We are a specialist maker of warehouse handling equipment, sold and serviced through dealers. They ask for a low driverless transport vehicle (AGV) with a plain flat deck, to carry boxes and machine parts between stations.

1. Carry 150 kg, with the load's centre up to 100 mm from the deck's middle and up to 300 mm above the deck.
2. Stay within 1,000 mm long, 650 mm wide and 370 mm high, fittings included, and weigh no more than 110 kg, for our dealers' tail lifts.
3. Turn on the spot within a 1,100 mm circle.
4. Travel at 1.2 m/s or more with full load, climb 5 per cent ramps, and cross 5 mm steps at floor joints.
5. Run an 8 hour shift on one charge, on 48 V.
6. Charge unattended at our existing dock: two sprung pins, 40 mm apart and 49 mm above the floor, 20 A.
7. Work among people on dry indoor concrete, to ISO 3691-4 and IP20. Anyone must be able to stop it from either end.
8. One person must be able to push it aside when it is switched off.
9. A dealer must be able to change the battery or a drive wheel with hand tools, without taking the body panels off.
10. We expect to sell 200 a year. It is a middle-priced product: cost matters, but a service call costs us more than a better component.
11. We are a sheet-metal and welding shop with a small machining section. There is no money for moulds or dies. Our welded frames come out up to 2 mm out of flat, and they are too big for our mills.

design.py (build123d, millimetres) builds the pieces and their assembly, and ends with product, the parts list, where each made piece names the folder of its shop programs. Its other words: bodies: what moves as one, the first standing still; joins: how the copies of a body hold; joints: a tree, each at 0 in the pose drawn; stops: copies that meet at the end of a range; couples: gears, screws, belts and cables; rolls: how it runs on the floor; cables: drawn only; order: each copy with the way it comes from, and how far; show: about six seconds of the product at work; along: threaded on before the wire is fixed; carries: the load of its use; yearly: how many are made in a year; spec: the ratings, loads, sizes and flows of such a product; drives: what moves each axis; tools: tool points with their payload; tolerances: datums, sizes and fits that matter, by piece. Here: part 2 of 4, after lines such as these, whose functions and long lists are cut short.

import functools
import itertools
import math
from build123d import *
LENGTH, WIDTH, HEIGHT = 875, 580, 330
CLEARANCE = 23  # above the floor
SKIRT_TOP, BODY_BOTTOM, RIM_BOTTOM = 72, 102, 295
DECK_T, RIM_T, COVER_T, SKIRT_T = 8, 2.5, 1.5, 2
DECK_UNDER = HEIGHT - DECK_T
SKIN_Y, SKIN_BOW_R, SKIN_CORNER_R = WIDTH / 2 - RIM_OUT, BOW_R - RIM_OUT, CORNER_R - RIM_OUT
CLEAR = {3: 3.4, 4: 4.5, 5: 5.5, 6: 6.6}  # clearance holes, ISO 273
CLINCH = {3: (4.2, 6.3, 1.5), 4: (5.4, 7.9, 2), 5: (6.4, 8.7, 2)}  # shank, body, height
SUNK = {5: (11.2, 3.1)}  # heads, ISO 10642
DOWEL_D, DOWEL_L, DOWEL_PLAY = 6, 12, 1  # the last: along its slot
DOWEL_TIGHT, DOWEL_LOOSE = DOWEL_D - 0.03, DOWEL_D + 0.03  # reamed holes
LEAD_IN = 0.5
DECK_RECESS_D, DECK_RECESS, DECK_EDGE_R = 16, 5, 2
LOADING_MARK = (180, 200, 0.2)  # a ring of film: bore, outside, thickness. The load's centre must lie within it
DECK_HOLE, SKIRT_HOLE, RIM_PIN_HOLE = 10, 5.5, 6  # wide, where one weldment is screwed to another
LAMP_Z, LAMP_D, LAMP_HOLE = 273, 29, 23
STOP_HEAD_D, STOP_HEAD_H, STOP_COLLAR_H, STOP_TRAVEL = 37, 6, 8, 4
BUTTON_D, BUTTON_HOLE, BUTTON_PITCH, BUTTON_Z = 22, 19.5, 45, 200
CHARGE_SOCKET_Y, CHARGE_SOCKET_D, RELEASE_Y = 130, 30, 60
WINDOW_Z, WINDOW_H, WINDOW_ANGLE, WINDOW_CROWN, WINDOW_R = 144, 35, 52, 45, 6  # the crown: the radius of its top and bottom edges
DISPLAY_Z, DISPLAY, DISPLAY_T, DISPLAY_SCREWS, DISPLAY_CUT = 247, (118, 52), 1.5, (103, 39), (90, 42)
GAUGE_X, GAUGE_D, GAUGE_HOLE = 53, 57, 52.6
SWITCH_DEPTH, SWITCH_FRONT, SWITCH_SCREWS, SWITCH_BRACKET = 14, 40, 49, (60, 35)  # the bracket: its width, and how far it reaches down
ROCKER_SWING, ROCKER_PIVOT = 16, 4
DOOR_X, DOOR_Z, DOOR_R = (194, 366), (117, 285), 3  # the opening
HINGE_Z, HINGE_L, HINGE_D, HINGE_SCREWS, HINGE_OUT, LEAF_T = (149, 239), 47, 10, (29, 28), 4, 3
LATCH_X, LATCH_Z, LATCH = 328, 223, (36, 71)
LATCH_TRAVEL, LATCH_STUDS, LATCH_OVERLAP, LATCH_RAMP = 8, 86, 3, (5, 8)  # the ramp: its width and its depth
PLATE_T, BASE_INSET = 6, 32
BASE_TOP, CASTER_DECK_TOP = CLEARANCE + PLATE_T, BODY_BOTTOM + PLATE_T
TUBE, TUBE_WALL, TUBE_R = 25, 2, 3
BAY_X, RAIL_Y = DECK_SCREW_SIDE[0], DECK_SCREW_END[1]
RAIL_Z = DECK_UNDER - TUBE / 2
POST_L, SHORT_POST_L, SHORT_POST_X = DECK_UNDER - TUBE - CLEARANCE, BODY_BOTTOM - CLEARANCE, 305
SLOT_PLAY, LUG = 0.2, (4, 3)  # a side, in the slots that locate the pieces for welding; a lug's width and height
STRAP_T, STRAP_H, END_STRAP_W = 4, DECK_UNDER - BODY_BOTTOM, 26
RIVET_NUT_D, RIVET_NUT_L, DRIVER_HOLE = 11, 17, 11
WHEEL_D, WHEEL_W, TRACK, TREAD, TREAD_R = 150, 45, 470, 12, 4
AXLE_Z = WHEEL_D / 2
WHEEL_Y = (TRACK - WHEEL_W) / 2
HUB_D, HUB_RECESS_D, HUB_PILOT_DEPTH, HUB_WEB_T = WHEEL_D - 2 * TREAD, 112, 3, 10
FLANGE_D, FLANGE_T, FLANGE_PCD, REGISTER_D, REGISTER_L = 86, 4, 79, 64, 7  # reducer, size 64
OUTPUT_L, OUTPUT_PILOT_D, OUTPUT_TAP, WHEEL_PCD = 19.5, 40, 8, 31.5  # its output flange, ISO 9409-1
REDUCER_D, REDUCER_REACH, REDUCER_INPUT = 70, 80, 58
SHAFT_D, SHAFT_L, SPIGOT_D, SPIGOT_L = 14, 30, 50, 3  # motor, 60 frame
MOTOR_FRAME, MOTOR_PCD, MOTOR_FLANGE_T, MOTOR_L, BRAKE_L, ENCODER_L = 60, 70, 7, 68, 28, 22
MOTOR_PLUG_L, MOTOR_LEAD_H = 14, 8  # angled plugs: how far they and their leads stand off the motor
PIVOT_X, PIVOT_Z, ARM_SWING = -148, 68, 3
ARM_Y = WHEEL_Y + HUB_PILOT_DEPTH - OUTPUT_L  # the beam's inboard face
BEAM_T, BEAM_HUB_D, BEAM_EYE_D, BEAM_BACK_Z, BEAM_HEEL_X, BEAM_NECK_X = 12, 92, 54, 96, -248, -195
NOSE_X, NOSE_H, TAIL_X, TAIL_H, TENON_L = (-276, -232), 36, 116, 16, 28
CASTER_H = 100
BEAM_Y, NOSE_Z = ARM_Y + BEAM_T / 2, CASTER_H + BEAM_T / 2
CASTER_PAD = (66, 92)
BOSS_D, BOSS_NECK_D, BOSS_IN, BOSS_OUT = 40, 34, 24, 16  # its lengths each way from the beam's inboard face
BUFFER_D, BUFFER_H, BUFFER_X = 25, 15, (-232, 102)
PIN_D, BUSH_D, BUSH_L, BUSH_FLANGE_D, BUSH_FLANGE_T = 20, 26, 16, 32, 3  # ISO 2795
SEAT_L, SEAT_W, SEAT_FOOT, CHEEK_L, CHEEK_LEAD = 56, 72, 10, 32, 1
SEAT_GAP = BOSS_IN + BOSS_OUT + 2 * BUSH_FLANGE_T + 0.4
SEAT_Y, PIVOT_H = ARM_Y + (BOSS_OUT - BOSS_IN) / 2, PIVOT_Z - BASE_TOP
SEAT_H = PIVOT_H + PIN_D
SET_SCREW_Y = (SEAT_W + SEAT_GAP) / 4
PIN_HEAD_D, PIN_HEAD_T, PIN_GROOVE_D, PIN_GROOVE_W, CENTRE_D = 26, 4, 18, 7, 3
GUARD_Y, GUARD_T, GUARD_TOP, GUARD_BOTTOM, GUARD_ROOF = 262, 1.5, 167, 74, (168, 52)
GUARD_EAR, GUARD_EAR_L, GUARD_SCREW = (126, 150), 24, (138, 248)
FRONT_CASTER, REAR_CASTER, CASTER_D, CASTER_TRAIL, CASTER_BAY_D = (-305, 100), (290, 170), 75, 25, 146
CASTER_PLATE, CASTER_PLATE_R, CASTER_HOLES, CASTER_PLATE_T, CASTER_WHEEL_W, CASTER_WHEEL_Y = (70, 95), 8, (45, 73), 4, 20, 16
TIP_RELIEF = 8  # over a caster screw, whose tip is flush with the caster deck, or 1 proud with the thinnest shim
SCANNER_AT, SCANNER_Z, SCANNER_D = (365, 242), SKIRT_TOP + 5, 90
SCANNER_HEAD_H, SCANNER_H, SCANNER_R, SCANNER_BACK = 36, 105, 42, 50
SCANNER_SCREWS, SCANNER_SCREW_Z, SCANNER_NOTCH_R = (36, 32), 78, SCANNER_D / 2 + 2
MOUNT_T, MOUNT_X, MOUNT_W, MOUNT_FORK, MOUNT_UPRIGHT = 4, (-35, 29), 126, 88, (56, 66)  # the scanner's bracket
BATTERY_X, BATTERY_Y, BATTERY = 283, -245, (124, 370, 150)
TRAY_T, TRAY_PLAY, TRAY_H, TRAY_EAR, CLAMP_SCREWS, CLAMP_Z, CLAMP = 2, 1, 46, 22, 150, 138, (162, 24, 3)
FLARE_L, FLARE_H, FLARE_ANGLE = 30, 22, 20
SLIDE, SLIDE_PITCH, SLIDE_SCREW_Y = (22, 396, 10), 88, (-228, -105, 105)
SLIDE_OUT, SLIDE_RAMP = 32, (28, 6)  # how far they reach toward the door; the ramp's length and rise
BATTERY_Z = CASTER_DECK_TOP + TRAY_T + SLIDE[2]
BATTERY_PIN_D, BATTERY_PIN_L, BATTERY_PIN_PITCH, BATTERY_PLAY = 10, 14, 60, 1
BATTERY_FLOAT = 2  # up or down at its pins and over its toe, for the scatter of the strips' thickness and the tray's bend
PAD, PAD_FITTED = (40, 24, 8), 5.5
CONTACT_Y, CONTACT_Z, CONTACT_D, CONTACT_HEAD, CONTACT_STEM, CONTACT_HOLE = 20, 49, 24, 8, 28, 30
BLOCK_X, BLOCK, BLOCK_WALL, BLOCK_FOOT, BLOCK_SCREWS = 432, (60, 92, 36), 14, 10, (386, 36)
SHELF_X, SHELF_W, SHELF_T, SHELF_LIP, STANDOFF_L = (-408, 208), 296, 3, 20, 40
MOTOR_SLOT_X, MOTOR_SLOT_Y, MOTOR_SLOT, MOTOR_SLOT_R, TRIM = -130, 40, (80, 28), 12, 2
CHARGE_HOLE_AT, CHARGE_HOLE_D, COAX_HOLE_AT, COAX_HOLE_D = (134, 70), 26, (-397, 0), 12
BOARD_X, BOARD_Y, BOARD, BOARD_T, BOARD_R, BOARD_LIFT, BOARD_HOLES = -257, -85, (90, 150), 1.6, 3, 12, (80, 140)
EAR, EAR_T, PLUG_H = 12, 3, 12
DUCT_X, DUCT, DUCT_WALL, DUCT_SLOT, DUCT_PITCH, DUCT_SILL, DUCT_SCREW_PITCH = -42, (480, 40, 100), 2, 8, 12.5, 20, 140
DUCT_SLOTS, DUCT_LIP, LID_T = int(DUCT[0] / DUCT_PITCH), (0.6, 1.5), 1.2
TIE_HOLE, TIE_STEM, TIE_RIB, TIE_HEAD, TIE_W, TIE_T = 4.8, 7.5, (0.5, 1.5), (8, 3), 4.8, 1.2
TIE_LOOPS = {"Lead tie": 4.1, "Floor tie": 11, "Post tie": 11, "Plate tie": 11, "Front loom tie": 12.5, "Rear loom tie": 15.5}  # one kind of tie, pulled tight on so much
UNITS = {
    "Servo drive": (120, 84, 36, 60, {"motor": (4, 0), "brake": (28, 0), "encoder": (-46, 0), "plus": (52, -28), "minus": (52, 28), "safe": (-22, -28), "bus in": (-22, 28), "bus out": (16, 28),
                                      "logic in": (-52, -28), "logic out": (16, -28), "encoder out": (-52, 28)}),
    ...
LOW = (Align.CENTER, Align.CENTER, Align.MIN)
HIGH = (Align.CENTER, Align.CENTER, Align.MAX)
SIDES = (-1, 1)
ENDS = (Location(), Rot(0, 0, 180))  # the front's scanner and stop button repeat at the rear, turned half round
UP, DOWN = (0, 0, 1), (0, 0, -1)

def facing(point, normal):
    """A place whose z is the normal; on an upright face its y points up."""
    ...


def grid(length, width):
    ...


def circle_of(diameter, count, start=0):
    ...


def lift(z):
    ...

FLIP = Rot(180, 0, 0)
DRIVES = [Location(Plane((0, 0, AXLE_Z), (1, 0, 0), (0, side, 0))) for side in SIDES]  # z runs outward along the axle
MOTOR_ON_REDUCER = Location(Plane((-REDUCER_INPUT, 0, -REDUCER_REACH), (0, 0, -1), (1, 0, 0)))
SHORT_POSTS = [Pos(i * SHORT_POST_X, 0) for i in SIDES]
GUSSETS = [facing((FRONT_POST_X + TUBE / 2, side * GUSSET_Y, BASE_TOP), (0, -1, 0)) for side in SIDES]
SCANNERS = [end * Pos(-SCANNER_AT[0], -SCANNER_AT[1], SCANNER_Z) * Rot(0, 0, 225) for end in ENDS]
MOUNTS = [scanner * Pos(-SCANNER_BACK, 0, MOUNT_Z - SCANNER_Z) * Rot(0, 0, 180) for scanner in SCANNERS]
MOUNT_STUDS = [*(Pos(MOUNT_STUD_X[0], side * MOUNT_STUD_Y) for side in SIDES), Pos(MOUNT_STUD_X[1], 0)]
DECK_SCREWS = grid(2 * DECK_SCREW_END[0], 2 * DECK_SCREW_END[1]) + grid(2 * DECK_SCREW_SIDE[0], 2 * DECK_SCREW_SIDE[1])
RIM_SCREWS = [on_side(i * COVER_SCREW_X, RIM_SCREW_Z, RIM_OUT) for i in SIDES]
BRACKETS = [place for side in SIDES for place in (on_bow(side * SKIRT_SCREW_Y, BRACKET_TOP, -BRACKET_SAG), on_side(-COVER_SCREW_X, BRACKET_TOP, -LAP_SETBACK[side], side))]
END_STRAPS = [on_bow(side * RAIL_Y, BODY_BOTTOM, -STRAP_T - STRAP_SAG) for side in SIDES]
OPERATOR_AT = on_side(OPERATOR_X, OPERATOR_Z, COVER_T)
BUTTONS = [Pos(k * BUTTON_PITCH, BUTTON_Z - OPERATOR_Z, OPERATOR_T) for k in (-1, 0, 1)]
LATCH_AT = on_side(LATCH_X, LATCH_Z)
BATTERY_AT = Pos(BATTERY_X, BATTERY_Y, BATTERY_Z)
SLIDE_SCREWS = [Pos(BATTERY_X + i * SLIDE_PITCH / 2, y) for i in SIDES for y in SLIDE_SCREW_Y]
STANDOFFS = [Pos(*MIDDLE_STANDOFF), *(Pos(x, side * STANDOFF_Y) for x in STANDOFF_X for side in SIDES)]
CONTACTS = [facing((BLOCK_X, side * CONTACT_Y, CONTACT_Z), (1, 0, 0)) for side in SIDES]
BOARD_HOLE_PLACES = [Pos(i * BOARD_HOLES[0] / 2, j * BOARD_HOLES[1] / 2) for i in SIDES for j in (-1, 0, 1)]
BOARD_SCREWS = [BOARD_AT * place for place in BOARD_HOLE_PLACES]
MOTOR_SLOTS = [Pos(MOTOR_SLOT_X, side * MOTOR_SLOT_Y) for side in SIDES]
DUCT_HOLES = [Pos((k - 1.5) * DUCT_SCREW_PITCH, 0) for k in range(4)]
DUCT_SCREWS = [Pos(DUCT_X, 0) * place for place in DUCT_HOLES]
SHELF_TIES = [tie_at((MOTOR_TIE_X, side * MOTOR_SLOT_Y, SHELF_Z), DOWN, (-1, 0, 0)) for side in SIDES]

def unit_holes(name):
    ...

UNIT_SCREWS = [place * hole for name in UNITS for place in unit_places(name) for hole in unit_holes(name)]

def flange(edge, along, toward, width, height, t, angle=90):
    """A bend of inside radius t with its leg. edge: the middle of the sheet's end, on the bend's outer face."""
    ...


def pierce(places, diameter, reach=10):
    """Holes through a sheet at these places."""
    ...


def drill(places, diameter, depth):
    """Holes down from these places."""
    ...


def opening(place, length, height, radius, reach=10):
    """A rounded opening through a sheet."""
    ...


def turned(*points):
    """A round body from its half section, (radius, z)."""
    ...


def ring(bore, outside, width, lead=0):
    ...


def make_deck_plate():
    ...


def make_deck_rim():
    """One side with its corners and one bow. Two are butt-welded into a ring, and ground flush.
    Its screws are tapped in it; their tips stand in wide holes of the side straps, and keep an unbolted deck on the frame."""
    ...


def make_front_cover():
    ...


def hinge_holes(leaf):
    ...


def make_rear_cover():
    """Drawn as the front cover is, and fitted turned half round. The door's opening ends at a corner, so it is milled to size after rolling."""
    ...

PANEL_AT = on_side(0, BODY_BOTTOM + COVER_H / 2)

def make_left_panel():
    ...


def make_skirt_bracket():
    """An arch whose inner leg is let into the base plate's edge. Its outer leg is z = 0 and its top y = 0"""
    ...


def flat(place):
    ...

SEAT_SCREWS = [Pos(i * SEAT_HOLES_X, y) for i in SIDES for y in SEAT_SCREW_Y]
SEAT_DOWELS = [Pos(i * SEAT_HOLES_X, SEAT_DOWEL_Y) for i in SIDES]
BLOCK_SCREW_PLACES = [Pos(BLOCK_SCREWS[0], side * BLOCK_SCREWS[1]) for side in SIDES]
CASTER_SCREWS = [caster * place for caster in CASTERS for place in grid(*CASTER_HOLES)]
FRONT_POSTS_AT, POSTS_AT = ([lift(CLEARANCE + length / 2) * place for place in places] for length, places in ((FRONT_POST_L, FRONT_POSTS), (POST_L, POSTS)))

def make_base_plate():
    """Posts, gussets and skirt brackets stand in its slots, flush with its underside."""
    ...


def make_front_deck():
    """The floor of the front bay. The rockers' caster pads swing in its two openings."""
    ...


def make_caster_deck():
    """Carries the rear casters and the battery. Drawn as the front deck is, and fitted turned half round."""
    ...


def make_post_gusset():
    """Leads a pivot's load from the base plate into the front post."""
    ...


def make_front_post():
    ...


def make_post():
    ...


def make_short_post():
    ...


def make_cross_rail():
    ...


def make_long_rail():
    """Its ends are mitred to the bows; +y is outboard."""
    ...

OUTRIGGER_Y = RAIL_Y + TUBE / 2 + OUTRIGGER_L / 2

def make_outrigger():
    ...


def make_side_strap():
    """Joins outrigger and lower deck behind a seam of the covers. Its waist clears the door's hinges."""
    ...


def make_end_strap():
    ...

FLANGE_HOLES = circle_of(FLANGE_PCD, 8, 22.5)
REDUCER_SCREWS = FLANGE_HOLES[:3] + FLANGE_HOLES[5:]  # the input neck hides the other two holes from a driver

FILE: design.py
WHEEL_SCREWS = circle_of(WHEEL_PCD, 8)
MOTOR_SCREWS = circle_of(MOTOR_PCD, 4, 45)


def bore_lead(place, diameter):
    """A lead-in at the mouth of a bore."""
    with Locations(place):
        Cone(diameter / 2 - LEAD_IN, diameter / 2 + LEAD_IN, 2 * LEAD_IN, align=HIGH, mode=Mode.SUBTRACT)


def keel(x):
    """The height of the beam's underside: a shallow V, whose legs land flat on the buffers."""
    swing = math.radians(ARM_SWING)
    return PIVOT_Z - (PIVOT_Z - BASE_TOP - BUFFER_H) / math.cos(swing) + abs(x - PIVOT_X) * math.tan(swing)


def make_rocker_beam():
    """Flat, so that one beam serves both sides. x = 0 is the wheel's axis, y the height above the floor."""
    (x0, x1), low, high = NOSE_X, NOSE_Z - NOSE_H / 2, NOSE_Z + NOSE_H / 2
    axle = Pos(0, AXLE_Z)
    with BuildPart() as beam:
        with BuildSketch():
            Polygon((x0, high), (x0, low), *[(x, keel(x)) for x in (BEAM_HEEL_X, PIVOT_X, TAIL_X)], (TAIL_X, keel(TAIL_X) + TAIL_H), (0, BEAM_BACK_Z), (BEAM_NECK_X, BEAM_BACK_Z), (x1, high), align=None)
            with Locations(axle):
                Circle(BEAM_HUB_D / 2)
                Circle(REGISTER_D / 2, mode=Mode.SUBTRACT)
            with Locations((PIVOT_X, PIVOT_Z)):
                Circle(BEAM_EYE_D / 2)
                Circle(BOSS_NECK_D / 2 + SLOT_PLAY, mode=Mode.SUBTRACT)
            with Locations((x0, NOSE_Z)):
                Rectangle(2 * TENON_L, BEAM_T + 2 * SLOT_PLAY, mode=Mode.SUBTRACT)
        extrude(amount=BEAM_T)
        for face in (lift(BEAM_T), FLIP):
            bore_lead(axle * face, REGISTER_D)
        pierce([axle * place for place in REDUCER_SCREWS], 4, BEAM_T)
    return beam.part


def make_rocker_boss():
    """Its shoulder, z = 0, is welded against the beam. It is bored for the bushes afterwards."""
    neck = BOSS_NECK_D / 2
    with BuildPart() as boss:
        add(turned((0, -BOSS_IN), (BOSS_D / 2, -BOSS_IN), (BOSS_D / 2, 0), (neck, 0), (neck, BOSS_OUT - LEAD_IN), (neck - LEAD_IN, BOSS_OUT), (0, BOSS_OUT)))
        pierce([Location()], BUSH_D, BOSS_IN)
        for face in (lift(BOSS_OUT), lift(-BOSS_IN) * FLIP):
            bore_lead(face, BUSH_D)
    return boss.part


def make_caster_pad():
    """Its tenon is welded into the beam's nose. The origin is the caster's axis; the left pad is turned over."""
    (x0, x1), face = (x - FRONT_CASTER[0] for x in NOSE_X), ARM_Y - FRONT_CASTER[1]
    x, y = CASTER_PAD[0] / 2, CASTER_PAD[1] / 2
    with BuildPart() as pad:
        with BuildSketch() as outline:
            Polygon((-x, -y), (x, -y), (x1, y), (x1, face), (x0 + TENON_L, face), (x0 + TENON_L, face + BEAM_T), (x0, face + BEAM_T), (x0, face), (-x, y), align=None)
            fillet([v for v in outline.vertices() if v.Y < face], 6)
        extrude(amount=BEAM_T / 2, both=True)
        pierce(grid(*CASTER_HOLES), 6)
    return pad.part


def dowel_seats(round_hole, slot, turn, reach):
    """A reamed hole locates a piece, and an open slot in line with it clocks it."""
    pierce([round_hole], DOWEL_LOOSE, reach)
    with BuildSketch() as shape:
        with Locations(slot * Rot(0, 0, turn) * Pos(DOWEL_L / 2, 0)):
            SlotCenterToCenter(DOWEL_L + 2 * DOWEL_PLAY, DOWEL_LOOSE)
    extrude(shape.sketch, amount=reach, mode=Mode.SUBTRACT)


def make_pivot_seat():
    """Two cheeks on one foot, bored in line."""
    with BuildPart() as seat:
        Box(SEAT_L, SEAT_W, SEAT_FOOT, align=LOW)
        Box(CHEEK_L, SEAT_W, SEAT_H, align=LOW)
        with Locations(lift(SEAT_FOOT)):
            Box(SEAT_L, SEAT_GAP, SEAT_H, align=LOW, mode=Mode.SUBTRACT)
        chamfer(seat.edges().filter_by(Axis.X).group_by(Axis.Z)[-1].sort_by(Axis.Y)[1:3], CHEEK_LEAD)
        pierce([facing((0, 0, PIVOT_H), (0, 1, 0))], PIN_D, SEAT_W)
        bore_lead(facing((0, SEAT_W / 2, PIVOT_H), (0, 1, 0)), PIN_D)
        pierce(SEAT_SCREWS, CLEAR[6], SEAT_FOOT)
        dowel_seats(*SEAT_DOWELS, 0, SEAT_FOOT)
        bore_lead(SEAT_DOWELS[0] * FLIP, DOWEL_LOOSE)
        drill([Pos(0, SET_SCREW_Y, SEAT_H)], 6, SEAT_H - PIVOT_H)
    return seat.part


PIN_R = (PIN_D - 0.03) / 2  # f7
PIN_GROOVE_AT = SEAT_W / 2 - SET_SCREW_Y
PIN_PROFILE = [(PIN_R - 1, -SEAT_W), (PIN_R, 1 - SEAT_W), (PIN_R, -PIN_GROOVE_AT - PIN_GROOVE_W / 2), (PIN_GROOVE_D / 2, -PIN_GROOVE_AT - PIN_GROOVE_W / 2),
               (PIN_GROOVE_D / 2, -PIN_GROOVE_AT + PIN_GROOVE_W / 2), (PIN_R, -PIN_GROOVE_AT + PIN_GROOVE_W / 2), (PIN_R, 0), (PIN_HEAD_D / 2, 0),
               (PIN_HEAD_D / 2, PIN_HEAD_T - LEAD_IN), (PIN_HEAD_D / 2 - LEAD_IN, PIN_HEAD_T)]


def make_pivot_pin():
    """The set screw bears in the groove under its head. The centre hole stays in."""
    return turned((0, CENTRE_D / 2 / math.tan(math.radians(30)) - SEAT_W), (CENTRE_D / 2, -SEAT_W), *PIN_PROFILE, (0, PIN_HEAD_T))


def make_wheel_guard():
    """Stands outside the wheel on two ears and roofs it. z = 0 is its inner face, y the height above the floor.
    A key reaches the wheel's screws through its hole, by way of the scanners' slot, and the wheel then drops out through its bay."""
    t, (ear0, ear1) = GUARD_T, GUARD_EAR
    eaves, root, roof = GUARD_TOP - 2 * t, CASTER_DECK_TOP - t, GUARD_ROOF[0] / 2
    half = [(ear1, GUARD_BOTTOM), (ear1, root), (ear0, root), (ear0, root - 3), (ear0 - 5, root - 3), (ear0 - 5, root + 22), (roof, eaves - 8), (roof, eaves)]
    with BuildPart() as guard:
        with BuildSketch():
            Polygon(*half, *[(-x, y) for x, y in reversed(half)], align=None)
        extrude(amount=t)
        add(flange((0, eaves, t), (0, 1, 0), DOWN, *GUARD_ROOF, t))
        for end in SIDES:
            add(flange((end * (ear0 + ear1) / 2, root, t), (0, 1, 0), DOWN, ear1 - ear0, GUARD_EAR_L, t))
        pierce([facing((end * GUARD_SCREW[0], CASTER_DECK_TOP, GUARD_SCREW[1] - GUARD_Y), (0, 1, 0)) for end in SIDES], SKIRT_HOLE, 3)
        pierce([Pos(0, AXLE_Z + WHEEL_PCD / 2)], DRIVER_HOLE)
    return guard.part


# ---------------------------------------------------------------- mounts, battery bay, electronics
SCANNER_SCREW_PLACES = [facing((-SCANNER_BACK, 0, SCANNER_SCREW_Z), (-1, 0, 0)) * place for place in grid(*SCANNER_SCREWS)]


def make_scanner_bracket():
    """A forked foot, and an upright whose face is x = 0. It is clamped between nuts on three studs, which set the scanner's height and level."""
    t, (toe, heel) = MOUNT_T, MOUNT_X
    with BuildPart() as bracket:
        with BuildSketch():
            with Locations(((toe + heel) / 2, 0)):
                RectangleRounded(heel - toe, MOUNT_W, 8)
            with Locations((2 * t, 0)):
                RectangleRounded(MOUNT_W, MOUNT_FORK, t / 2, align=(Align.MAX, Align.CENTER), mode=Mode.SUBTRACT)
        extrude(amount=t)
        add(flange((2 * t, 0, 0), (-1, 0, 0), UP, *MOUNT_UPRIGHT, t))
        pierce([MOUNTS[0].inverse() * SCANNERS[0] * place for place in SCANNER_SCREW_PLACES], CLEAR[5], t + 1)
        pierce(MOUNT_STUDS, CLEAR[6])
    return bracket.part


TRAY_AT = Pos(BATTERY_X, BATTERY_Y, CASTER_DECK_TOP)
TRAY_HALF = BATTERY[0] / 2 + TRAY_PLAY + TRAY_T
CLAMP_HOLES = [Pos(i * CLAMP_SCREWS / 2, 0) for i in SIDES]
CLAMP_AT = facing((BATTERY_X, BATTERY_Y, CLAMP_Z), (0, -1, 0))
BATTERY_PINS = [facing((BATTERY_X + i * BATTERY_PIN_PITCH / 2, BATTERY_Y + BATTERY[1], CLAMP_Z), (0, 1, 0)) for i in SIDES]
PAD_AT = facing((BATTERY_X, BATTERY_Y + BATTERY[1] + PAD_FITTED, CLAMP_Z), (0, -1, 0))


def make_battery_tray():
    """A channel with an end stop, two ears for the clamp bar, and above these a flared mouth. y = 0 is the battery's front."""
    t = TRAY_T
    floor, start, end = TRAY_HALF - 2 * t, 2 * t, BATTERY[1] + PAD_FITTED - t
    ear = TRAY_H - 12
    with BuildPart() as tray:
        with Locations((0, start, 0)):
            Box(2 * floor, end - start - 2 * t, t, align=(Align.CENTER, Align.MIN, Align.MIN))
            Box(2 * floor - 12, end - start, t, align=(Align.CENTER, Align.MIN, Align.MIN))
        with Locations((0, -SLIDE_OUT, 0)):
            Box(SLIDE_PITCH + SLIDE[0], SLIDE_OUT + start, t, align=(Align.CENTER, Align.MIN, Align.MIN))
        add(flange((0, end, 0), (0, 1, 0), UP, 2 * floor - 12, TRAY_H, t))
        for side in SIDES:
            add(flange((side * floor, (start + end) / 2 - t, 0), (side, 0, 0), UP, end - start - 2 * t, TRAY_H, t))
            with Locations((side * (TRAY_HALF - t), start, 0)):
                Box(6 * t, 4 * t, TRAY_H - ear, align=(Align.CENTER, Align.MIN, Align.MIN), mode=Mode.SUBTRACT)
            add(flange((side * (TRAY_HALF - t), start, TRAY_H - ear / 2), (0, -1, 0), (side, 0, 0), ear, TRAY_EAR, t))
            with Locations((side * (TRAY_HALF - t / 2), start + 2 * t, TRAY_H)):
                Box(t, FLARE_L, FLARE_H + 2 * t, align=(Align.CENTER, Align.MIN, Align.MIN))
            add(flange((side * (TRAY_HALF - t), start + 2 * t, TRAY_H + 2 * t + FLARE_H / 2), (0, -1, 0), (side, 0, 0), FLARE_H, FLARE_L + 2 * t, t, FLARE_ANGLE))
        pierce([flat(TRAY_AT.inverse() * place) for place in SLIDE_SCREWS], CLEAR[5])
        pierce([TRAY_AT.inverse() * CLAMP_AT * place for place in CLAMP_HOLES], CLINCH[5][0], 3)
        with BuildSketch(*[Plane(TRAY_AT.inverse() * place * lift(PAD_FITTED)) for place in BATTERY_PINS]):
            SlotOverall(BATTERY_PIN_D + 2 * BATTERY_FLOAT, BATTERY_PIN_D + BATTERY_PLAY, rotation=90)
        extrude(amount=2 * t, both=True, mode=Mode.SUBTRACT)
        pierce([flat(TRAY_AT.inverse() * place) for place in CASTER_SCREWS[8:12]], TIP_RELIEF)
    return tray.part


def make_battery_pad():
    """Foam on the tray's end stop, drawn unsqueezed. It keeps the battery against the clamp bar."""
    with BuildPart() as pad:
        with BuildSketch():
            RectangleRounded(*PAD[:2], 3)
        extrude(amount=PAD[2])
    return pad.part


SLIDE_Y = BATTERY_Y - SLIDE_OUT + SLIDE[1] / 2


def make_slide_strip():
    """Its ramp starts below the door's sill. The screws' heads lie 1 below the sliding face."""
    with BuildPart() as strip:
        Box(*SLIDE, align=LOW)
        with BuildSketch(Plane.YZ):
            with Locations((-SLIDE[1] / 2, SLIDE[2])):
                Polygon((0, 0), (0, -SLIDE_RAMP[1]), (SLIDE_RAMP[0], 0), align=None)
        extrude(amount=SLIDE[0], both=True, mode=Mode.SUBTRACT)
        with Locations(*[(0, y - SLIDE_Y, SLIDE[2]) for y in SLIDE_SCREW_Y]):
            CounterSinkHole(CLEAR[5] / 2, SUNK[5][0] / 2 + 1, SLIDE[2], 90)
    return strip.part


def make_battery_clamp():
    with BuildPart() as clamp:
        with BuildSketch():
            RectangleRounded(*CLAMP[:2], 4)
        extrude(amount=CLAMP[2])
        pierce(CLAMP_HOLES, CLEAR[5])
    return clamp.part


def make_contact_block():
    """Insulates the charging contacts. x = 0 is the face that they sit on."""
    with BuildPart() as block:
        Box(*BLOCK[:2], BLOCK_FOOT, align=(Align.MAX, Align.CENTER, Align.MIN))
        Box(BLOCK_WALL, *BLOCK[1:], align=(Align.MAX, Align.CENTER, Align.MIN))
        pierce([Pos(-BLOCK_X, 0, -BASE_TOP) * place for place in CONTACTS], CLEAR[6], BLOCK_WALL)
        pierce([Pos(-BLOCK_X, 0) * place for place in BLOCK_SCREW_PLACES], CLEAR[5], BLOCK_FOOT)
    return block.part


CONTACT_THREAD, CONTACT_NUT_H = 16, 5.2


def make_charge_contact():
    """One nut holds it in the block. The cable's lug lies between that nut and a second, so that no plastic creeps in the joint."""
    return turned((0, -CONTACT_STEM), (2.4, -CONTACT_STEM), (3, 0.6 - CONTACT_STEM), (3, 0), (CONTACT_D / 2, 0), (CONTACT_D / 2, CONTACT_HEAD - 1), (CONTACT_D / 2 - 1, CONTACT_HEAD), (0, CONTACT_HEAD))


def make_electronics_plate():
    t, length, middle = SHELF_T, SHELF_X[1] - SHELF_X[0], sum(SHELF_X) / 2
    with BuildPart() as plate:
        with Locations((middle, 0)):
            Box(length, SHELF_W - 4 * t, t, align=LOW)
        for side in SIDES:
            add(flange((middle, side * (SHELF_W / 2 - 2 * t), t), (0, side, 0), DOWN, length, SHELF_LIP, t))
        for slot in MOTOR_SLOTS:
            opening(slot, *MOTOR_SLOT, MOTOR_SLOT_R)
        pierce([Pos(*CHARGE_HOLE_AT)], CHARGE_HOLE_D)
        pierce([Pos(*COAX_HOLE_AT)], COAX_HOLE_D)
        pierce(map(flat, SHELF_TIES), TIE_HOLE)
        pierce(STANDOFFS, CLEAR[5])
        pierce(map(flat, UNIT_SCREWS + DUCT_SCREWS), CLINCH[4][0])
        pierce(BOARD_SCREWS, CLINCH[3][0])
    return plate.part


def make_io_board():
    with BuildPart() as board:
        with BuildSketch():
            RectangleRounded(*BOARD, BOARD_R)
        extrude(amount=BOARD_T)
        pierce(BOARD_HOLE_PLACES, 3.2)
    return board.part


# ---------------------------------------------------------------- bought: fasteners
def screw(size, length, head, key):
    """head: its half section above the bearing face."""
    r, top = size / 2, head[-1][1]
    tip = min(0.12 * size, 0.6)
    with BuildPart() as part:
        add(turned((0, -length), (r - tip, -length), (r, tip - length), *head, (0, top)))
        with BuildSketch(Plane.XY.offset(top)):
            RegularPolygon(key / 2, 6, major_radius=False)
        extrude(amount=-0.35 * size, mode=Mode.SUBTRACT)
    return part.part


def make_cap_screw(size, length):
    d, key = {4: (7, 3), 5: (8.5, 4), 6: (10, 5)}[size]
    return screw(size, length, [(size / 2, 0), (d / 2, 0), (d / 2, 0.9 * size), (0.45 * d, size)], key)


def make_button_screw(size, length):
    d, h, key = {3: (5.7, 1.65, 2), 4: (7.6, 2.2, 2.5), 8: (14, 4.4, 5)}[size]
    return screw(size, length, [(size / 2, 0), (d / 2, 0), (d / 2, 0.15 * h), (0.45 * d, 0.4 * h), (0.23 * d, h)], key)


def make_sunk_screw(size, length):
    d, h = SUNK[size]
    return screw(size, length, [(size / 2, -h), (d / 2, 0)], size - 2)


def make_set_screw(length):
    return screw(6, length, [(3, 0)], 3)


def make_nut(size, flats, height, collar=0):
    with BuildPart() as nut:
        with BuildSketch():
            RegularPolygon(flats / 2, 6, major_radius=False)
        extrude(amount=height)
        if collar:
            Cylinder(flats / 2 - 0.5, height + collar, align=LOW)
        pierce([Location()], size, height + collar)
    return nut.part


def make_clinch_nut(size):
    shank, body, height = CLINCH[size]
    return turned((size / 2, -0.9), (shank / 2, -0.9), (shank / 2, 0), (body / 2, 0), (body / 2, height), (size / 2, height))


def make_dowel(diameter=DOWEL_D, length=DOWEL_L):
    r, lead = diameter / 2, diameter / 10
    return turned((0, 0), (r - lead, 0), (r, lead), (r, length - lead), (r - lead, length), (0, length))


def make_stud():
    return turned((0, 0), (1.5, 0), (1.5, 10), (0, 10))


def make_rivet_nut():
    """The flush head and the bulb under the wall are left off"""
    return turned((4.2, 0), (RIVET_NUT_D / 2, 0), (RIVET_NUT_D / 2, -RIVET_NUT_L), (4, -RIVET_NUT_L), (4, -6), (4.2, -6))


def make_standoff():
    with BuildPart() as standoff:
        with BuildSketch():
            RegularPolygon(5, 6, major_radius=False)
        extrude(amount=STANDOFF_L)
        Cylinder(2.5, PLATE_T, align=HIGH)
        drill([lift(STANDOFF_L)], 5, 12)
    return standoff.part


# ---------------------------------------------------------------- bought: drive train and casters
def make_bush():
    bore = PIN_D / 2 + 0.02  # E7
    return turned((bore, BUSH_FLANGE_T), (BUSH_FLANGE_D / 2, BUSH_FLANGE_T), (BUSH_FLANGE_D / 2, 0), (BUSH_D / 2 + 0.02, 0), (BUSH_D / 2 + 0.02, BUSH_FLANGE_T + LEAD_IN - BUSH_L),
                  (BUSH_D / 2 - LEAD_IN, BUSH_FLANGE_T - BUSH_L), (bore, BUSH_FLANGE_T - BUSH_L))


def make_buffer():
    return turned((0, -PLATE_T), (3, -PLATE_T), (3, 0), (BUFFER_D / 2, 0), (BUFFER_D / 2, BUFFER_H), (0, BUFFER_H))


def make_wheel_hub():
    """Its recess sits on the pilot of the reducer's output flange."""
    with BuildPart() as hub:
        Cylinder(HUB_D / 2, WHEEL_W, align=LOW)
        drill([lift(WHEEL_W)], HUB_RECESS_D, WHEEL_W - HUB_PILOT_DEPTH - HUB_WEB_T)
        drill([FLIP], OUTPUT_PILOT_D, HUB_PILOT_DEPTH)
        bore_lead(FLIP, OUTPUT_PILOT_D)
        pierce(WHEEL_SCREWS, CLEAR[5], WHEEL_W)
    return hub.part


def make_tyre():
    with BuildPart() as tyre:
        add(ring(HUB_D, WHEEL_D, WHEEL_W))
        fillet([e for e in tyre.edges().filter_by(GeomType.CIRCLE) if e.radius > HUB_D / 2 + 1], TREAD_R)
    return tyre.part


OUTPUT_SHOULDER = OUTPUT_L - HUB_PILOT_DEPTH - 1.5


def reducer_output(play=0):
    """Planet carrier with its bearings, and the crown of the bevel stage, as one body without teeth"""
    steps = [(25, OUTPUT_SHOULDER), (25, 2), (28, 2), (28, -24), (6, -24), (6, -62), (20, -62), (20, -66), (17, -69)]
    grow = [0, 1, 1, -1, -1, 1, 1, -1, -1]
    return turned((0, OUTPUT_SHOULDER), *[(r + play, z + way * play) for (r, z), way in zip(steps, grow)], (0, steps[-1][1] - play))


def reducer_input(play=0):
    """Clamping hub and bevel pinion, on the motor's axis."""
    return turned((0, 4 - play), (17 + play, 4 - play), (17 + play, 18 + play), (12 + play, 18 + play), (12 + play, 33 + play), (10 + play, 33 + play), (10 + play, 48 + play), (0, 48 + play))


HUB_SCREW = facing((11.5, 3, 11), (0, 1, 0))


def make_reducer_housing():
    """z = 0 is the face of its flange."""
    r, neck = REGISTER_D / 2 - 0.01, MOTOR_FRAME / 2 - 1
    with BuildPart() as housing:
        add(turned((0, OUTPUT_SHOULDER - 2), (r - 1, OUTPUT_SHOULDER - 2), (r - 1, REGISTER_L + 1), (r, REGISTER_L), (r, 0), (FLANGE_D / 2, 0), (FLANGE_D / 2, -FLANGE_T),
                   (REDUCER_D / 2, -FLANGE_T), (REDUCER_D / 2, -40), (neck, -40), (neck, -REDUCER_REACH), (0, -REDUCER_REACH)))
        with BuildSketch(Plane(MOTOR_ON_REDUCER)):
            RectangleRounded(MOTOR_FRAME, MOTOR_FRAME, 4)
        extrude(amount=10)
        with BuildSketch(Plane.XY.offset(-REDUCER_REACH)):
            RectangleRounded(MOTOR_FRAME, MOTOR_FRAME, 6)
        extrude(amount=MOTOR_FRAME / 2, both=True)
        with Locations(MOTOR_ON_REDUCER):
            Cylinder(MOTOR_FRAME / 2 - 3, REDUCER_INPUT - 10, align=LOW)
        drill([MOTOR_ON_REDUCER * FLIP], SPIGOT_D, SPIGOT_L + 1)
        add(reducer_output(0.1), mode=Mode.SUBTRACT)
        add(MOTOR_ON_REDUCER * reducer_input(0.1), mode=Mode.SUBTRACT)
        drill([MOTOR_ON_REDUCER * HUB_SCREW * FLIP], 8, MOTOR_FRAME)
        drill(FLANGE_HOLES, CLEAR[4], FLANGE_T)
        drill([MOTOR_ON_REDUCER * lift(10) * place for place in MOTOR_SCREWS], 5, 10)
    return housing.part


def make_reducer_output():
    r = OUTPUT_PILOT_D / 2 - 0.01
    with BuildPart() as output:
        add(reducer_output())
        add(turned((0, 0), (r, 0), (r, OUTPUT_L - LEAD_IN), (r - LEAD_IN, OUTPUT_L), (10, OUTPUT_L), (10, OUTPUT_L - 4), (0, OUTPUT_L - 4)))
        drill([lift(OUTPUT_L) * place for place in WHEEL_SCREWS], 5, OUTPUT_TAP)
    return output.part

def make_reducer_input():
    with BuildPart() as hub:
        add(reducer_input())
        drill([FLIP], SHAFT_D, SHAFT_L + 1)
        Box(20, 1, 26, align=(Align.MIN, Align.CENTER, Align.MIN), mode=Mode.SUBTRACT)
        drill([HUB_SCREW * FLIP], 7.6, 20)
        drill([HUB_SCREW], CLEAR[4], 3)
        drill([HUB_SCREW], 4, 20)
    return hub.part


STATOR_D, STATOR_BORE, STATOR_L, STATOR_AT = 50, 31, 46, 12


# The motor's plugs: how far behind its flange, and how far across
MOTOR_PLUGS = {"motor": (MOTOR_L - 10, 0), "brake": (MOTOR_L + 12, 13), "encoder": (MOTOR_L + BRAKE_L + 10, -13)}
MOTOR_PLUG, MOTOR_RELIEF = (12, 16), 21


def motor_section(length, plug, start=0):
    """A length of the motor's body below z = 0, with reliefs for the screws and a keyed, angled plug on +x."""
    back, across = MOTOR_PLUGS[plug]
    with BuildPart() as section:
        with BuildSketch():
            Rectangle(MOTOR_FRAME, MOTOR_FRAME)
            with Locations(*grid(MOTOR_FRAME, MOTOR_FRAME)):
                RectangleRounded(MOTOR_RELIEF, MOTOR_RELIEF, 5, mode=Mode.SUBTRACT)
        extrude(amount=-length)
        with Locations(facing((MOTOR_FRAME / 2, across, start - back), (1, 0, 0))):
            Box(MOTOR_PLUG[0], MOTOR_PLUG[1] + 2, 3, align=LOW)
            Box(*MOTOR_PLUG, MOTOR_PLUG_L, align=LOW)
    return section.part


def make_motor_housing():
    with BuildPart() as housing:
        add(motor_section(MOTOR_L, "motor"))
        with BuildSketch():
            RectangleRounded(MOTOR_FRAME, MOTOR_FRAME, 4)
        extrude(amount=-MOTOR_FLANGE_T)
        Cylinder(SPIGOT_D / 2 - 0.01, SPIGOT_L, align=LOW)
        drill([lift(-STATOR_AT + 2)], STATOR_D, STATOR_L + 4)
        pierce([Location()], SHAFT_D + 0.1, MOTOR_L)
        pierce(MOTOR_SCREWS, CLEAR[5])
    return housing.part


def make_motor_stator():
    return ring(STATOR_BORE, STATOR_D, STATOR_L)


def make_motor_rotor():
    """Shaft, magnets, brake disc and code disc."""
    r, magnet, brake, code = SHAFT_D / 2, STATOR_BORE / 2 - 0.5, -MOTOR_L - 4, -MOTOR_L - BRAKE_L - 6
    return turned((0, SHAFT_L), (r - LEAD_IN, SHAFT_L), (r, SHAFT_L - LEAD_IN), (r, -STATOR_AT), (magnet, -STATOR_AT), (magnet, -STATOR_AT - STATOR_L), (r, -STATOR_AT - STATOR_L),
                  (r, brake), (21, brake), (21, brake - 3), (r, brake - 3), (r, code), (16, code), (16, code - 2), (0, code - 2))


def make_motor_brake():
    with BuildPart() as brake:
        add(motor_section(BRAKE_L, "brake", MOTOR_L))
        drill([lift(-3.8)], 44, 3.4)
        pierce([Location()], SHAFT_D + 0.1, BRAKE_L)
    return brake.part


def make_motor_encoder():
    with BuildPart() as encoder:
        add(motor_section(ENCODER_L, "encoder", MOTOR_L + BRAKE_L))
        drill([Location()], 36, 10)
    return encoder.part


RACE_Z, CASTER_PLATE_EDGE = CASTER_H - 9, 0.5  # the pressed plate's broken edge leads the shim in


def make_caster_plate():
    """With the upper race and the kingpin. z = 0 is its mounting face."""
    race = RACE_Z - CASTER_H
    with BuildPart() as plate:
        with BuildSketch():
            RectangleRounded(*CASTER_PLATE, CASTER_PLATE_R)
        extrude(amount=-CASTER_PLATE_T)
        chamfer(plate.edges().group_by(Axis.Z)[-1], CASTER_PLATE_EDGE)
        add(turned((0, 0), (31, 0), (31, race + 2), (29, race), (8, race), (8, race - 5), (12, race - 5), (12, race - 8), (0, race - 8)))
        pierce(grid(*CASTER_HOLES), CLEAR[6])
    return plate.part


def make_caster_fork():
    """The lower race, the middle leg and the axle. z = 0 is the floor."""
    axle, reach = (CASTER_TRAIL, CASTER_D / 2), CASTER_WHEEL_Y + CASTER_WHEEL_W / 2
    with BuildPart() as fork:
        add(turned((0, RACE_Z - 0.05), (29, RACE_Z - 0.05), (31, RACE_Z - 2), (31, RACE_Z - 9), (27, RACE_Z - 12), (0, RACE_Z - 12)))
        with BuildSketch(Plane.XZ):
            Polygon((-24, RACE_Z - 11), (axle[0] - 11, axle[1] - 7), (axle[0] + 13, axle[1]), (26, RACE_Z - 11), align=None)
            with Locations(axle):
                Circle(14)
        extrude(amount=CASTER_WHEEL_Y - CASTER_WHEEL_W / 2 - 0.1, both=True)
        with Locations(facing((axle[0], 0, axle[1]), (0, 1, 0))):
            add(turned((0, -reach - 2), (9, -reach - 2), (9, -reach - 0.1), (5, -reach - 0.1), (5, reach + 0.1), (9, reach + 0.1), (9, reach + 2), (0, reach + 2)))
        drill([lift(RACE_Z)], 16.1, 5)
        drill([lift(RACE_Z - 4.9)], 24.2, 3.2)
    return fork.part


def make_caster_wheel():
    with BuildPart() as wheel:
        Cylinder(CASTER_D / 2, CASTER_WHEEL_W)
        fillet(wheel.edges().filter_by(GeomType.CIRCLE), 3)
        for face in (lift(CASTER_WHEEL_W / 2), FLIP * lift(CASTER_WHEEL_W / 2)):
            add(face * lift(-4) * ring(26, CASTER_D - 20, 4), mode=Mode.SUBTRACT)
        pierce([Location()], 10.06, CASTER_WHEEL_W)
    return wheel.part


# ---------------------------------------------------------------- bought: scanners, battery, control units
def make_scanner_head():
    """The optics hang down, into the slot."""
    r = SCANNER_D / 2
    return turned((0, 0), (r - 1, 0), (r, 1), (r, 4), (r - 1, 5), (31, 28), (31, SCANNER_HEAD_H), (0, SCANNER_HEAD_H))


SCANNER_PLUGS = {"system": (-30, -16), "network": (-30, 16)}


def plug(places):
    """A socket with its keyed plug."""
    with Locations(*places):
        Box(11, 13, PLUG_H / 3, align=LOW)
        Box(9, 11, PLUG_H, align=LOW)
        with Locations((0, 6, 0)):
            Box(3, 2, 2 * PLUG_H / 3, align=LOW)


def make_scanner_housing():
    status = facing((SCANNER_R - 3, 0, WINDOW_Z - SCANNER_Z), (1, 0, 0))
    with BuildPart() as housing:
        with BuildSketch(Plane.XY.offset(SCANNER_HEAD_H)):
            Circle(SCANNER_R - 0.5)
            Rectangle(SCANNER_BACK, 2 * SCANNER_R - 1, align=(Align.MAX, Align.CENTER))
        extrude(amount=SCANNER_H - SCANNER_HEAD_H)
        with Locations(status):
            Box(2 * SCANNER_R, WINDOW_H + 4, 6, align=LOW, mode=Mode.SUBTRACT)
        opening(status * Pos(0, 6), 8, 12, 1, 1)
        pierce([status * Pos(0, -7)], 5, 1)
        drill(SCANNER_SCREW_PLACES, 5, 10)
        plug([Pos(x, y, SCANNER_H) for x, y in SCANNER_PLUGS.values()])
    return housing.part


BATTERY_PLUG_AT = Pos(-32, 0, 120)
BATTERY_LEADS = {"plus": 11, "bus": 0, "minus": -11}


def make_battery():
    """y = 0 is its front, with the handle and the socket. Two pins enter upright slots in the tray's end stop, and a toe lies under the clamp bar"""
    r = BATTERY_PIN_D / 2
    pin = turned((0, 0), (r, 0), (r, BATTERY_PIN_L - 4), (r - 2, BATTERY_PIN_L), (0, BATTERY_PIN_L))
    with BuildPart() as battery:
        Box(*BATTERY, align=(Align.CENTER, Align.MIN, Align.MIN))
        fillet(battery.edges().filter_by(Axis.Y), 4)
        with Locations(*[BATTERY_AT.inverse() * place for place in BATTERY_PINS]):
            add(pin)
        Box(BATTERY[0] - 20, 2 * CLAMP[2], CLAMP_Z - CLAMP[1] / 2 - BATTERY_Z - BATTERY_FLOAT, align=(Align.CENTER, Align.MAX, Align.MIN))
        with BuildSketch(Plane.XY.offset(75)):
            with Locations((-19, 0)):
                RectangleRounded(86, 64, 10)
                RectangleRounded(70, 48, 3, mode=Mode.SUBTRACT)
        extrude(amount=6, both=True)
        with Locations(BATTERY_PLUG_AT):
            Box(24, 20, 28, mode=Mode.SUBTRACT)
    return battery.part


def make_battery_plug():
    with BuildPart() as part:
        Box(24.04, 10, 28.04, align=(Align.CENTER, Align.MIN, Align.CENTER))
        Box(40, 20, 36, align=(Align.CENTER, Align.MAX, Align.CENTER))
        fillet(part.edges().filter_by(Axis.Y).group_by(SortBy.LENGTH)[-1], 2)
    return part.part


def make_unit(name, fins=0):
    """A control unit on its mounting flange"""
    length, width, height, _, plugs = UNITS[name]
    with BuildPart() as unit:
        with BuildSketch():
            RectangleRounded(length, width, 3)
        extrude(amount=height)
        with BuildSketch():
            RectangleRounded(length + 2 * EAR, width if UNITS[name][3] else 18, 3)
        extrude(amount=EAR_T)
        if fins:
            with Locations(lift(height)), GridLocations(0, 7, 1, fins):
                Box(length, 4, 8, align=HIGH, mode=Mode.SUBTRACT)
        pierce(unit_holes(name), CLEAR[4])
        plug([Pos(x, y, height) for x, y in plugs.values()])
    return unit.part


def make_slot_trim():
    with BuildPart() as trim:
        for bottom, height, grow in ((-TRIM, TRIM, 2 * TRIM), (0, SHELF_T, 0), (SHELF_T, TRIM, 2 * TRIM)):
            with BuildSketch(Plane.XY.offset(bottom)):
                RectangleRounded(MOTOR_SLOT[0] + grow, MOTOR_SLOT[1] + grow, MOTOR_SLOT_R + grow / 2)
            extrude(amount=height)
        opening(Location(), MOTOR_SLOT[0] - 2 * TRIM, MOTOR_SLOT[1] - 2 * TRIM, MOTOR_SLOT_R - TRIM)
    return trim.part


def make_grommet(hole):
    r, lip = hole / 2, round(hole / 12)
    return turned((r - lip, -TRIM), (r + lip, -TRIM), (r + lip, 0), (r, 0), (r, SHELF_T), (r + lip, SHELF_T), (r + lip, SHELF_T + TRIM), (r - lip, SHELF_T + TRIM))


def make_duct():
    """Leads enter between its fingers, whose lips hold the lid."""
    (length, width, height), (lip, lip_h) = DUCT, DUCT_LIP
    with BuildPart() as duct:
        Box(*DUCT, align=LOW)
        with Locations(lift(height)):
            Box(length, width + 2 * lip, lip_h, align=HIGH)
        with Locations(lift(DUCT_WALL)):
            Box(length, width - 2 * DUCT_WALL, height, align=LOW, mode=Mode.SUBTRACT)
        with Locations(lift(DUCT_SILL)), GridLocations(DUCT_PITCH, 0, DUCT_SLOTS, 1):
            Box(DUCT_SLOT, 2 * width, height, align=LOW, mode=Mode.SUBTRACT)
        pierce(DUCT_HOLES, CLEAR[4])
    return duct.part


def make_duct_lid():
    """z = 0 lies on the fingers. Its two barbs have a lead-in."""
    (lip, lip_h), y = DUCT_LIP, DUCT[1] / 2
    half = [(y + lip, 0), (y + lip, -lip_h), (y, -lip_h), (y + lip, -3 * lip_h), (y + lip + LID_T, -3 * lip_h), (y + lip + LID_T, LID_T)]
    with BuildPart() as lid:
        with BuildSketch(Plane.YZ):
            Polygon(*half, *[(-y, z) for y, z in reversed(half)], align=None)
        extrude(amount=DUCT[0] / 2, both=True)
    return lid.part


def make_tie(name, wall=TUBE_WALL):
    """A cable tie on a fir-tree stem. The ribs behind the wall spring out; those in the hole lie flat."""
    r, stem, (rib, pitch) = TIE_LOOPS[name] / 2, TIE_HOLE / 2, TIE_RIB
    ribs = [(radius, -wall - k * pitch) for k in range(int((TIE_STEM - wall) / pitch)) for radius in (stem - rib * (k > 0), stem + rib)]
    with BuildPart() as tie:
        add(turned((0, 0), (stem, 0), *ribs, (stem - rib, -TIE_STEM), (0, -TIE_STEM)))
        Box(TIE_HEAD[0], TIE_HEAD[0], TIE_HEAD[1] - TIE_T / 2, align=LOW)
        with BuildSketch(Plane.YZ):
            with Locations((0, TIE_HEAD[1] + r)):
                Circle(r + TIE_T)
                Circle(r, mode=Mode.SUBTRACT)
        extrude(amount=TIE_W / 2, both=True)
    return tie.part


def make_motor_tie():
    """One loop is pulled round the motor, the other round its three leads."""
    r, side, corner = TIE_LOOPS["Plate tie"] / 2, MOTOR_FRAME + 2 * TIE_T, MOTOR_RELIEF / 2
    with BuildPart() as tie:
        with BuildSketch() as loops:
            Rectangle(side, side)
            chamfer(loops.vertices(), corner + TIE_T / 2)
            with Locations((MOTOR_FRAME / 2 + MOTOR_LEAD_H, 0)):
                Circle(MOTOR_LEAD_H - TIE_T / 2)
                Circle(r, mode=Mode.SUBTRACT)
        extrude(amount=TIE_W / 2, both=True)
        with BuildSketch() as motor:
            Rectangle(MOTOR_FRAME, MOTOR_FRAME)
            chamfer(motor.vertices(), corner)
        extrude(amount=TIE_W, both=True, mode=Mode.SUBTRACT)
    return tie.part


LUG_T, LUG_OFFSET, LUG_L = 1.5, 12, 18


def make_cable_lug():
    with BuildPart() as lug:
        with BuildSketch():
            with Locations((0, -LUG_OFFSET / 2)):
                SlotCenterToCenter(LUG_OFFSET, 11, rotation=90)
        extrude(amount=LUG_T)
        with Locations((0, -LUG_OFFSET)):
            Cylinder(4, LUG_L, align=LOW)
        pierce([Location()], 6.4)
    return lug.part


# ---------------------------------------------------------------- bought: controls and door furniture
FITTING_THREAD, LAMP_L, BUTTON_L, STOP_L, GAUGE_L, ANTENNA_L, DISPLAY_L, SWITCH_L = 14, 30, 30, 42, 32, 18, 22, 44  # behind the panel


def panel_fitting(thread, length, *front):
    """A round fitting whose threaded body goes through the panel. front: its half section outside."""
    r = thread / 2
    return turned((0, -length), (r - 2, -length), (r - 2, -FITTING_THREAD), (r, -FITTING_THREAD), (r, 0), *front, (0, front[-1][1]))


def make_lamp():
    r = LAMP_D / 2
    return panel_fitting(22, LAMP_L, (r, 0), (r, 2), (r - 2, 4), (r - 7, 5))


def make_button():
    r = BUTTON_D / 2
    return panel_fitting(19, BUTTON_L, (r, 0), (r, 1), (r - 1, 2), (r - 3, 2), (r - 3, 2.5))


def make_antenna_socket():
    return panel_fitting(10, ANTENNA_L, (8, 0), (8, 1.5), (6.5, 5), (6.5, 10), (4.5, 11), (4.5, 15))


def make_charge_socket():
    """With its cap on"""
    r = CHARGE_SOCKET_D / 2
    return panel_fitting(22, BUTTON_L, (r, 0), (r, 2), (r - 2, 2), (r - 2, 5), (r - 3, 6))


def make_gauge():
    r = GAUGE_D / 2
    return panel_fitting(52, GAUGE_L, (r, 0), (r, 2), (r - 3, 4), (r - 7, 4), (r - 8, 2))


def make_stop_button():
    with BuildPart() as button:
        add(panel_fitting(22, STOP_L, (14, 0), (14, STOP_COLLAR_H)))
        drill([lift(STOP_COLLAR_H)], 16.1, 4)
        drill([lift(STOP_COLLAR_H - 4)], 18.2, 3 + STOP_TRAVEL)
    return button.part


def make_stop_head():
    r, under = STOP_HEAD_D / 2, STOP_COLLAR_H + STOP_TRAVEL
    top, catch = under + STOP_HEAD_H, STOP_COLLAR_H - 4
    return turned((0, catch - 2), (9, catch - 2), (9, catch), (8, catch), (8, under), (r - 1, under), (r, under + 1), (r, top - 3), (r - 2, top - 1), (r - 9, top), (0, top))


def make_display():
    with BuildPart() as display:
        with BuildSketch():
            RectangleRounded(*DISPLAY, 4)
        extrude(amount=DISPLAY_T)
        with BuildSketch():
            RectangleRounded(DISPLAY_CUT[0] - 1, DISPLAY_CUT[1] - 1, 2)
        extrude(amount=-DISPLAY_L)
        pierce(grid(*DISPLAY_SCREWS), CLEAR[3])
        plug([FLIP * lift(DISPLAY_L)])
    return display.part


SWITCH_TERMINALS = {"in": (-12, -11), "out": (12, -11), "control": (-12, 11), "auxiliary": (12, 11)}


def make_main_switch():
    """z = 0 is the bracket's face."""
    with BuildPart() as switch:
        with BuildSketch(Plane.XY.offset(-COVER_T)):
            RectangleRounded(SWITCH_FRONT, SWITCH_FRONT, 5)
        extrude(amount=COVER_T + 7)
        with Locations(lift(-COVER_T)):
            Box(46, SWITCH_SCREWS + 9, 6, align=HIGH)
            Box(46, 42, SWITCH_L - COVER_T, align=HIGH)
        with Locations(lift(ROCKER_PIVOT - 3)):
            Box(24.4, 31, 10, align=LOW, mode=Mode.SUBTRACT)
        pierce([facing((0, 0, ROCKER_PIVOT), (1, 0, 0))], 3.1, 15)
        drill([Pos(0, j * SWITCH_SCREWS / 2, -COVER_T) for j in SIDES], 3, 6)
        plug([Pos(x, y, -SWITCH_L) * FLIP for x, y in SWITCH_TERMINALS.values()])
    return switch.part


def make_rocker():
    """Drawn switched on. The origin is its pivot."""
    tipped = [Vector(y, -3).rotate(Axis.Z, ROCKER_SWING) for y in (0, 13)]
    with BuildPart() as rocker:
        with BuildSketch(Plane.YZ):
            Polygon((-13, -3), (0, -3), *[(p.X, p.Y) for p in tipped], (12, 6), (0, 3), (-13, 3), align=None)
        extrude(amount=12, both=True)
        with Locations(facing((0, 0, 0), (1, 0, 0))):
            Cylinder(1.5, 29)
    return rocker.part


KNUCKLE_L = 19


def hinge_barrel(start, end):
    """A length of the barrel, whose two ends are rounded."""
    with BuildPart() as barrel:
        Cylinder(HINGE_D / 2, HINGE_L)
        fillet(barrel.edges().filter_by(GeomType.CIRCLE), 2)
        with Locations(lift(start)):
            Box(2 * HINGE_D, 2 * HINGE_D, end - start, align=LOW, mode=Mode.INTERSECT)
    return barrel.part


def hinge_leaf(leaf, knuckles):
    """The leaf lies behind the sheet; necks lead out to its knuckles, (middle, length)."""
    reach = HINGE_SCREWS[0] / 2 + 5
    with BuildPart() as part:
        with Locations((leaf * (reach + 3.25) / 2, 0)):
            Box(reach - 3.25, HINGE_L - 4, LEAF_T, align=HIGH)
        for y, length in knuckles:
            knuckle = hinge_barrel(y - length / 2, y + length / 2)
            with Locations(facing((0, 0, HINGE_OUT), (0, 1, 0))):
                add(knuckle)
            with Locations((leaf * 3.25, y, -LEAF_T)):
                Box(2.5, length, LEAF_T + HINGE_OUT, align=LOW)
        pierce(hinge_holes(leaf), 3)
    return part.part


def make_fixed_leaf():
    outer = (HINGE_L - KNUCKLE_L) / 2 - 0.1
    with BuildPart() as leaf:
        add(hinge_leaf(-1, [(j * (HINGE_L - outer) / 2, outer) for j in SIDES]))
        with Locations(facing((0, 0, HINGE_OUT), (0, 1, 0))):
            Cylinder(2, HINGE_L)
    return leaf.part


def make_door_leaf():
    with BuildPart() as leaf:
        add(hinge_leaf(1, [(0, KNUCKLE_L)]))
        pierce([facing((0, 0, HINGE_OUT), (0, 1, 0))], 4.06, HINGE_L)
    return leaf.part


LATCH_POCKET, LATCH_BOLT = (28, 62), (16, 3)


def make_latch_body():
    """Fitted from behind the door, on two studs."""
    with BuildPart() as body:
        with BuildSketch():
            RectangleRounded(*LATCH, 2)
        extrude(amount=COVER_T + 1)
        with BuildSketch():
            RectangleRounded(LATCH[0] + 4, LATCH_STUDS + 10, 4)
        extrude(amount=-3)
        Box(*LATCH, 11, align=HIGH)
        with Locations(lift(-5)):
            Box(*LATCH_POCKET, 10, align=LOW, mode=Mode.SUBTRACT)
        with Locations((0, 0, -5)):
            Box(LATCH[0], LATCH_BOLT[0] + 0.1, LATCH_BOLT[1] + 0.1, align=(Align.MIN, Align.CENTER, Align.MIN), mode=Mode.SUBTRACT)
        pierce([Pos(0, j * LATCH_STUDS / 2) for j in SIDES], CLEAR[3])
    return body.part


def make_latch_slider():
    """A finger pad and the bolt, which reaches behind the cover. A spring in the body pushes it shut; its ramp is wider than its overlap, so the door slams."""
    pad, tip = LATCH_POCKET[0] - LATCH_TRAVEL, DOOR_X[1] - LATCH_X + LATCH_OVERLAP
    heel = -1 - LATCH_RAMP[1]
    with BuildPart() as slider:
        with Locations((LATCH_TRAVEL / 2, 0, -4.95)):
            Box(pad, LATCH_POCKET[1] - 0.2, 6.5, align=LOW)
        with Locations((LATCH_TRAVEL / 2, 8, COVER_T)):
            Box(pad - 6, 34, 6, mode=Mode.SUBTRACT)
        with BuildSketch(Plane.XZ):
            Polygon((0, -4.95), (tip - 12, -4.95), (tip - 11, heel), (tip - LATCH_RAMP[0], heel), (tip, -1), (tip, -0.4), (tip - 9, -0.4), (tip - 11, LATCH_BOLT[1] - 4.95), (0, LATCH_BOLT[1] - 4.95), align=None)
        extrude(amount=LATCH_BOLT[0] / 2, both=True)
    return slider.part


def inside_corner(radius):
    """How far a flat face of this half width stands off the inside of a corner."""
    return SKIN_CORNER_R - math.sqrt(SKIN_CORNER_R ** 2 - radius ** 2)


def inside_bow(radius):
    return radius ** 2 / (2 * SKIN_BOW_R)


def behind(place, depth):
    return place * lift(-depth) * FLIP


RING_NUT_22, RING_NUT_19, RING_NUT_52 = (22, 28, 5), (19, 25, 3), (52, 60, 6)  # thread, outside, height

if __name__ == "__main__":
    m3x6, m4x6, m4x8, m4x12 = make_button_screw(3, 6), make_button_screw(4, 6), make_cap_screw(4, 8), make_cap_screw(4, 12)
    m5x12, m5x16, m6x16 = make_cap_screw(5, 12), make_cap_screw(5, 16), make_cap_screw(6, 16)
    button, dowel, nut_22, nut_19, clinch_m3 = make_button(), make_dowel(), ring(*RING_NUT_22), ring(*RING_NUT_19), make_clinch_nut(3)
    front_fittings = [OPERATOR_AT * place for place in BUTTONS]
    wheels = [drive * lift(WHEEL_Y) for drive in DRIVES]
    lugs, m6_nut = [behind(place, BLOCK_WALL + CONTACT_NUT_H) for place in CONTACTS], make_nut(6, 10, CONTACT_NUT_H)
    latch_studs = [LATCH_AT * Pos(0, j * LATCH_STUDS / 2) for j in SIDES]

    def at(places, piece):
        return [place * piece for place in places]

    def raised(z, places):
        return [lift(z) * place for place in places]

    def within(parents, places):
        return [parent * place for parent in parents for place in places]

    assembly = Compound(children=[
        lift(CLEARANCE) * make_base_plate(),  # Base plate-1
        lift(BODY_BOTTOM) * make_front_deck(),  # Front deck-1
        ENDS[1] * lift(BODY_BOTTOM) * make_caster_deck(),  # Caster deck-1
        *at(FRONT_POSTS_AT, make_front_post()),  # Front post
        *at(POSTS_AT, make_post()),  # Post
        *at(raised(CLEARANCE + SHORT_POST_L / 2, SHORT_POSTS), make_short_post()),  # Short post
        *at(GUSSETS, make_post_gusset()),  # Post gusset
        *at(within(ENDS[::-1], [Pos(0, RAIL_Y, RAIL_Z)]), make_long_rail()),  # Long rail
        *at([Pos(i * BAY_X, 0, RAIL_Z) * Rot(0, 0, 90) for i in SIDES], make_cross_rail()),  # Cross rail
        *at([Pos(i * BAY_X, j * OUTRIGGER_Y, RAIL_Z) * Rot(0, 0, j * 90) for i in SIDES for j in SIDES], make_outrigger()),  # Outrigger
        *at([facing((0, j * (SKIN_Y - STRAP_T / 2), BODY_BOTTOM), (0, -i, 0)) for i in SIDES for j in SIDES], make_side_strap()),  # Side strap
        *at(within(ENDS, END_STRAPS), make_end_strap()),  # End strap
        *at(within(ENDS, BRACKETS), make_skirt_bracket()),  # Skirt bracket
        *at(raised(DECK_UNDER, DECK_SCREWS), make_rivet_nut()),  # Rivet nut

        lift(DECK_UNDER) * make_deck_plate(),  # Deck plate-1
        *at(raised(RIM_BOTTOM, ENDS), make_deck_rim()),  # Deck rim
        lift(HEIGHT) * ring(*LOADING_MARK),  # Loading mark-1
        *at(raised(HEIGHT - DECK_RECESS, DECK_SCREWS), make_button_screw(8, 20)),  # Deck screw, thread lock
        *at(within(ENDS, RIM_SCREWS), make_button_screw(3, 8)),  # Rim screw, thread lock

        ENDS[0] * make_front_cover(),  # Front cover-1
        ENDS[1] * make_rear_cover(),  # Rear cover-1
        PANEL_AT * make_left_panel(),  # Left panel-1
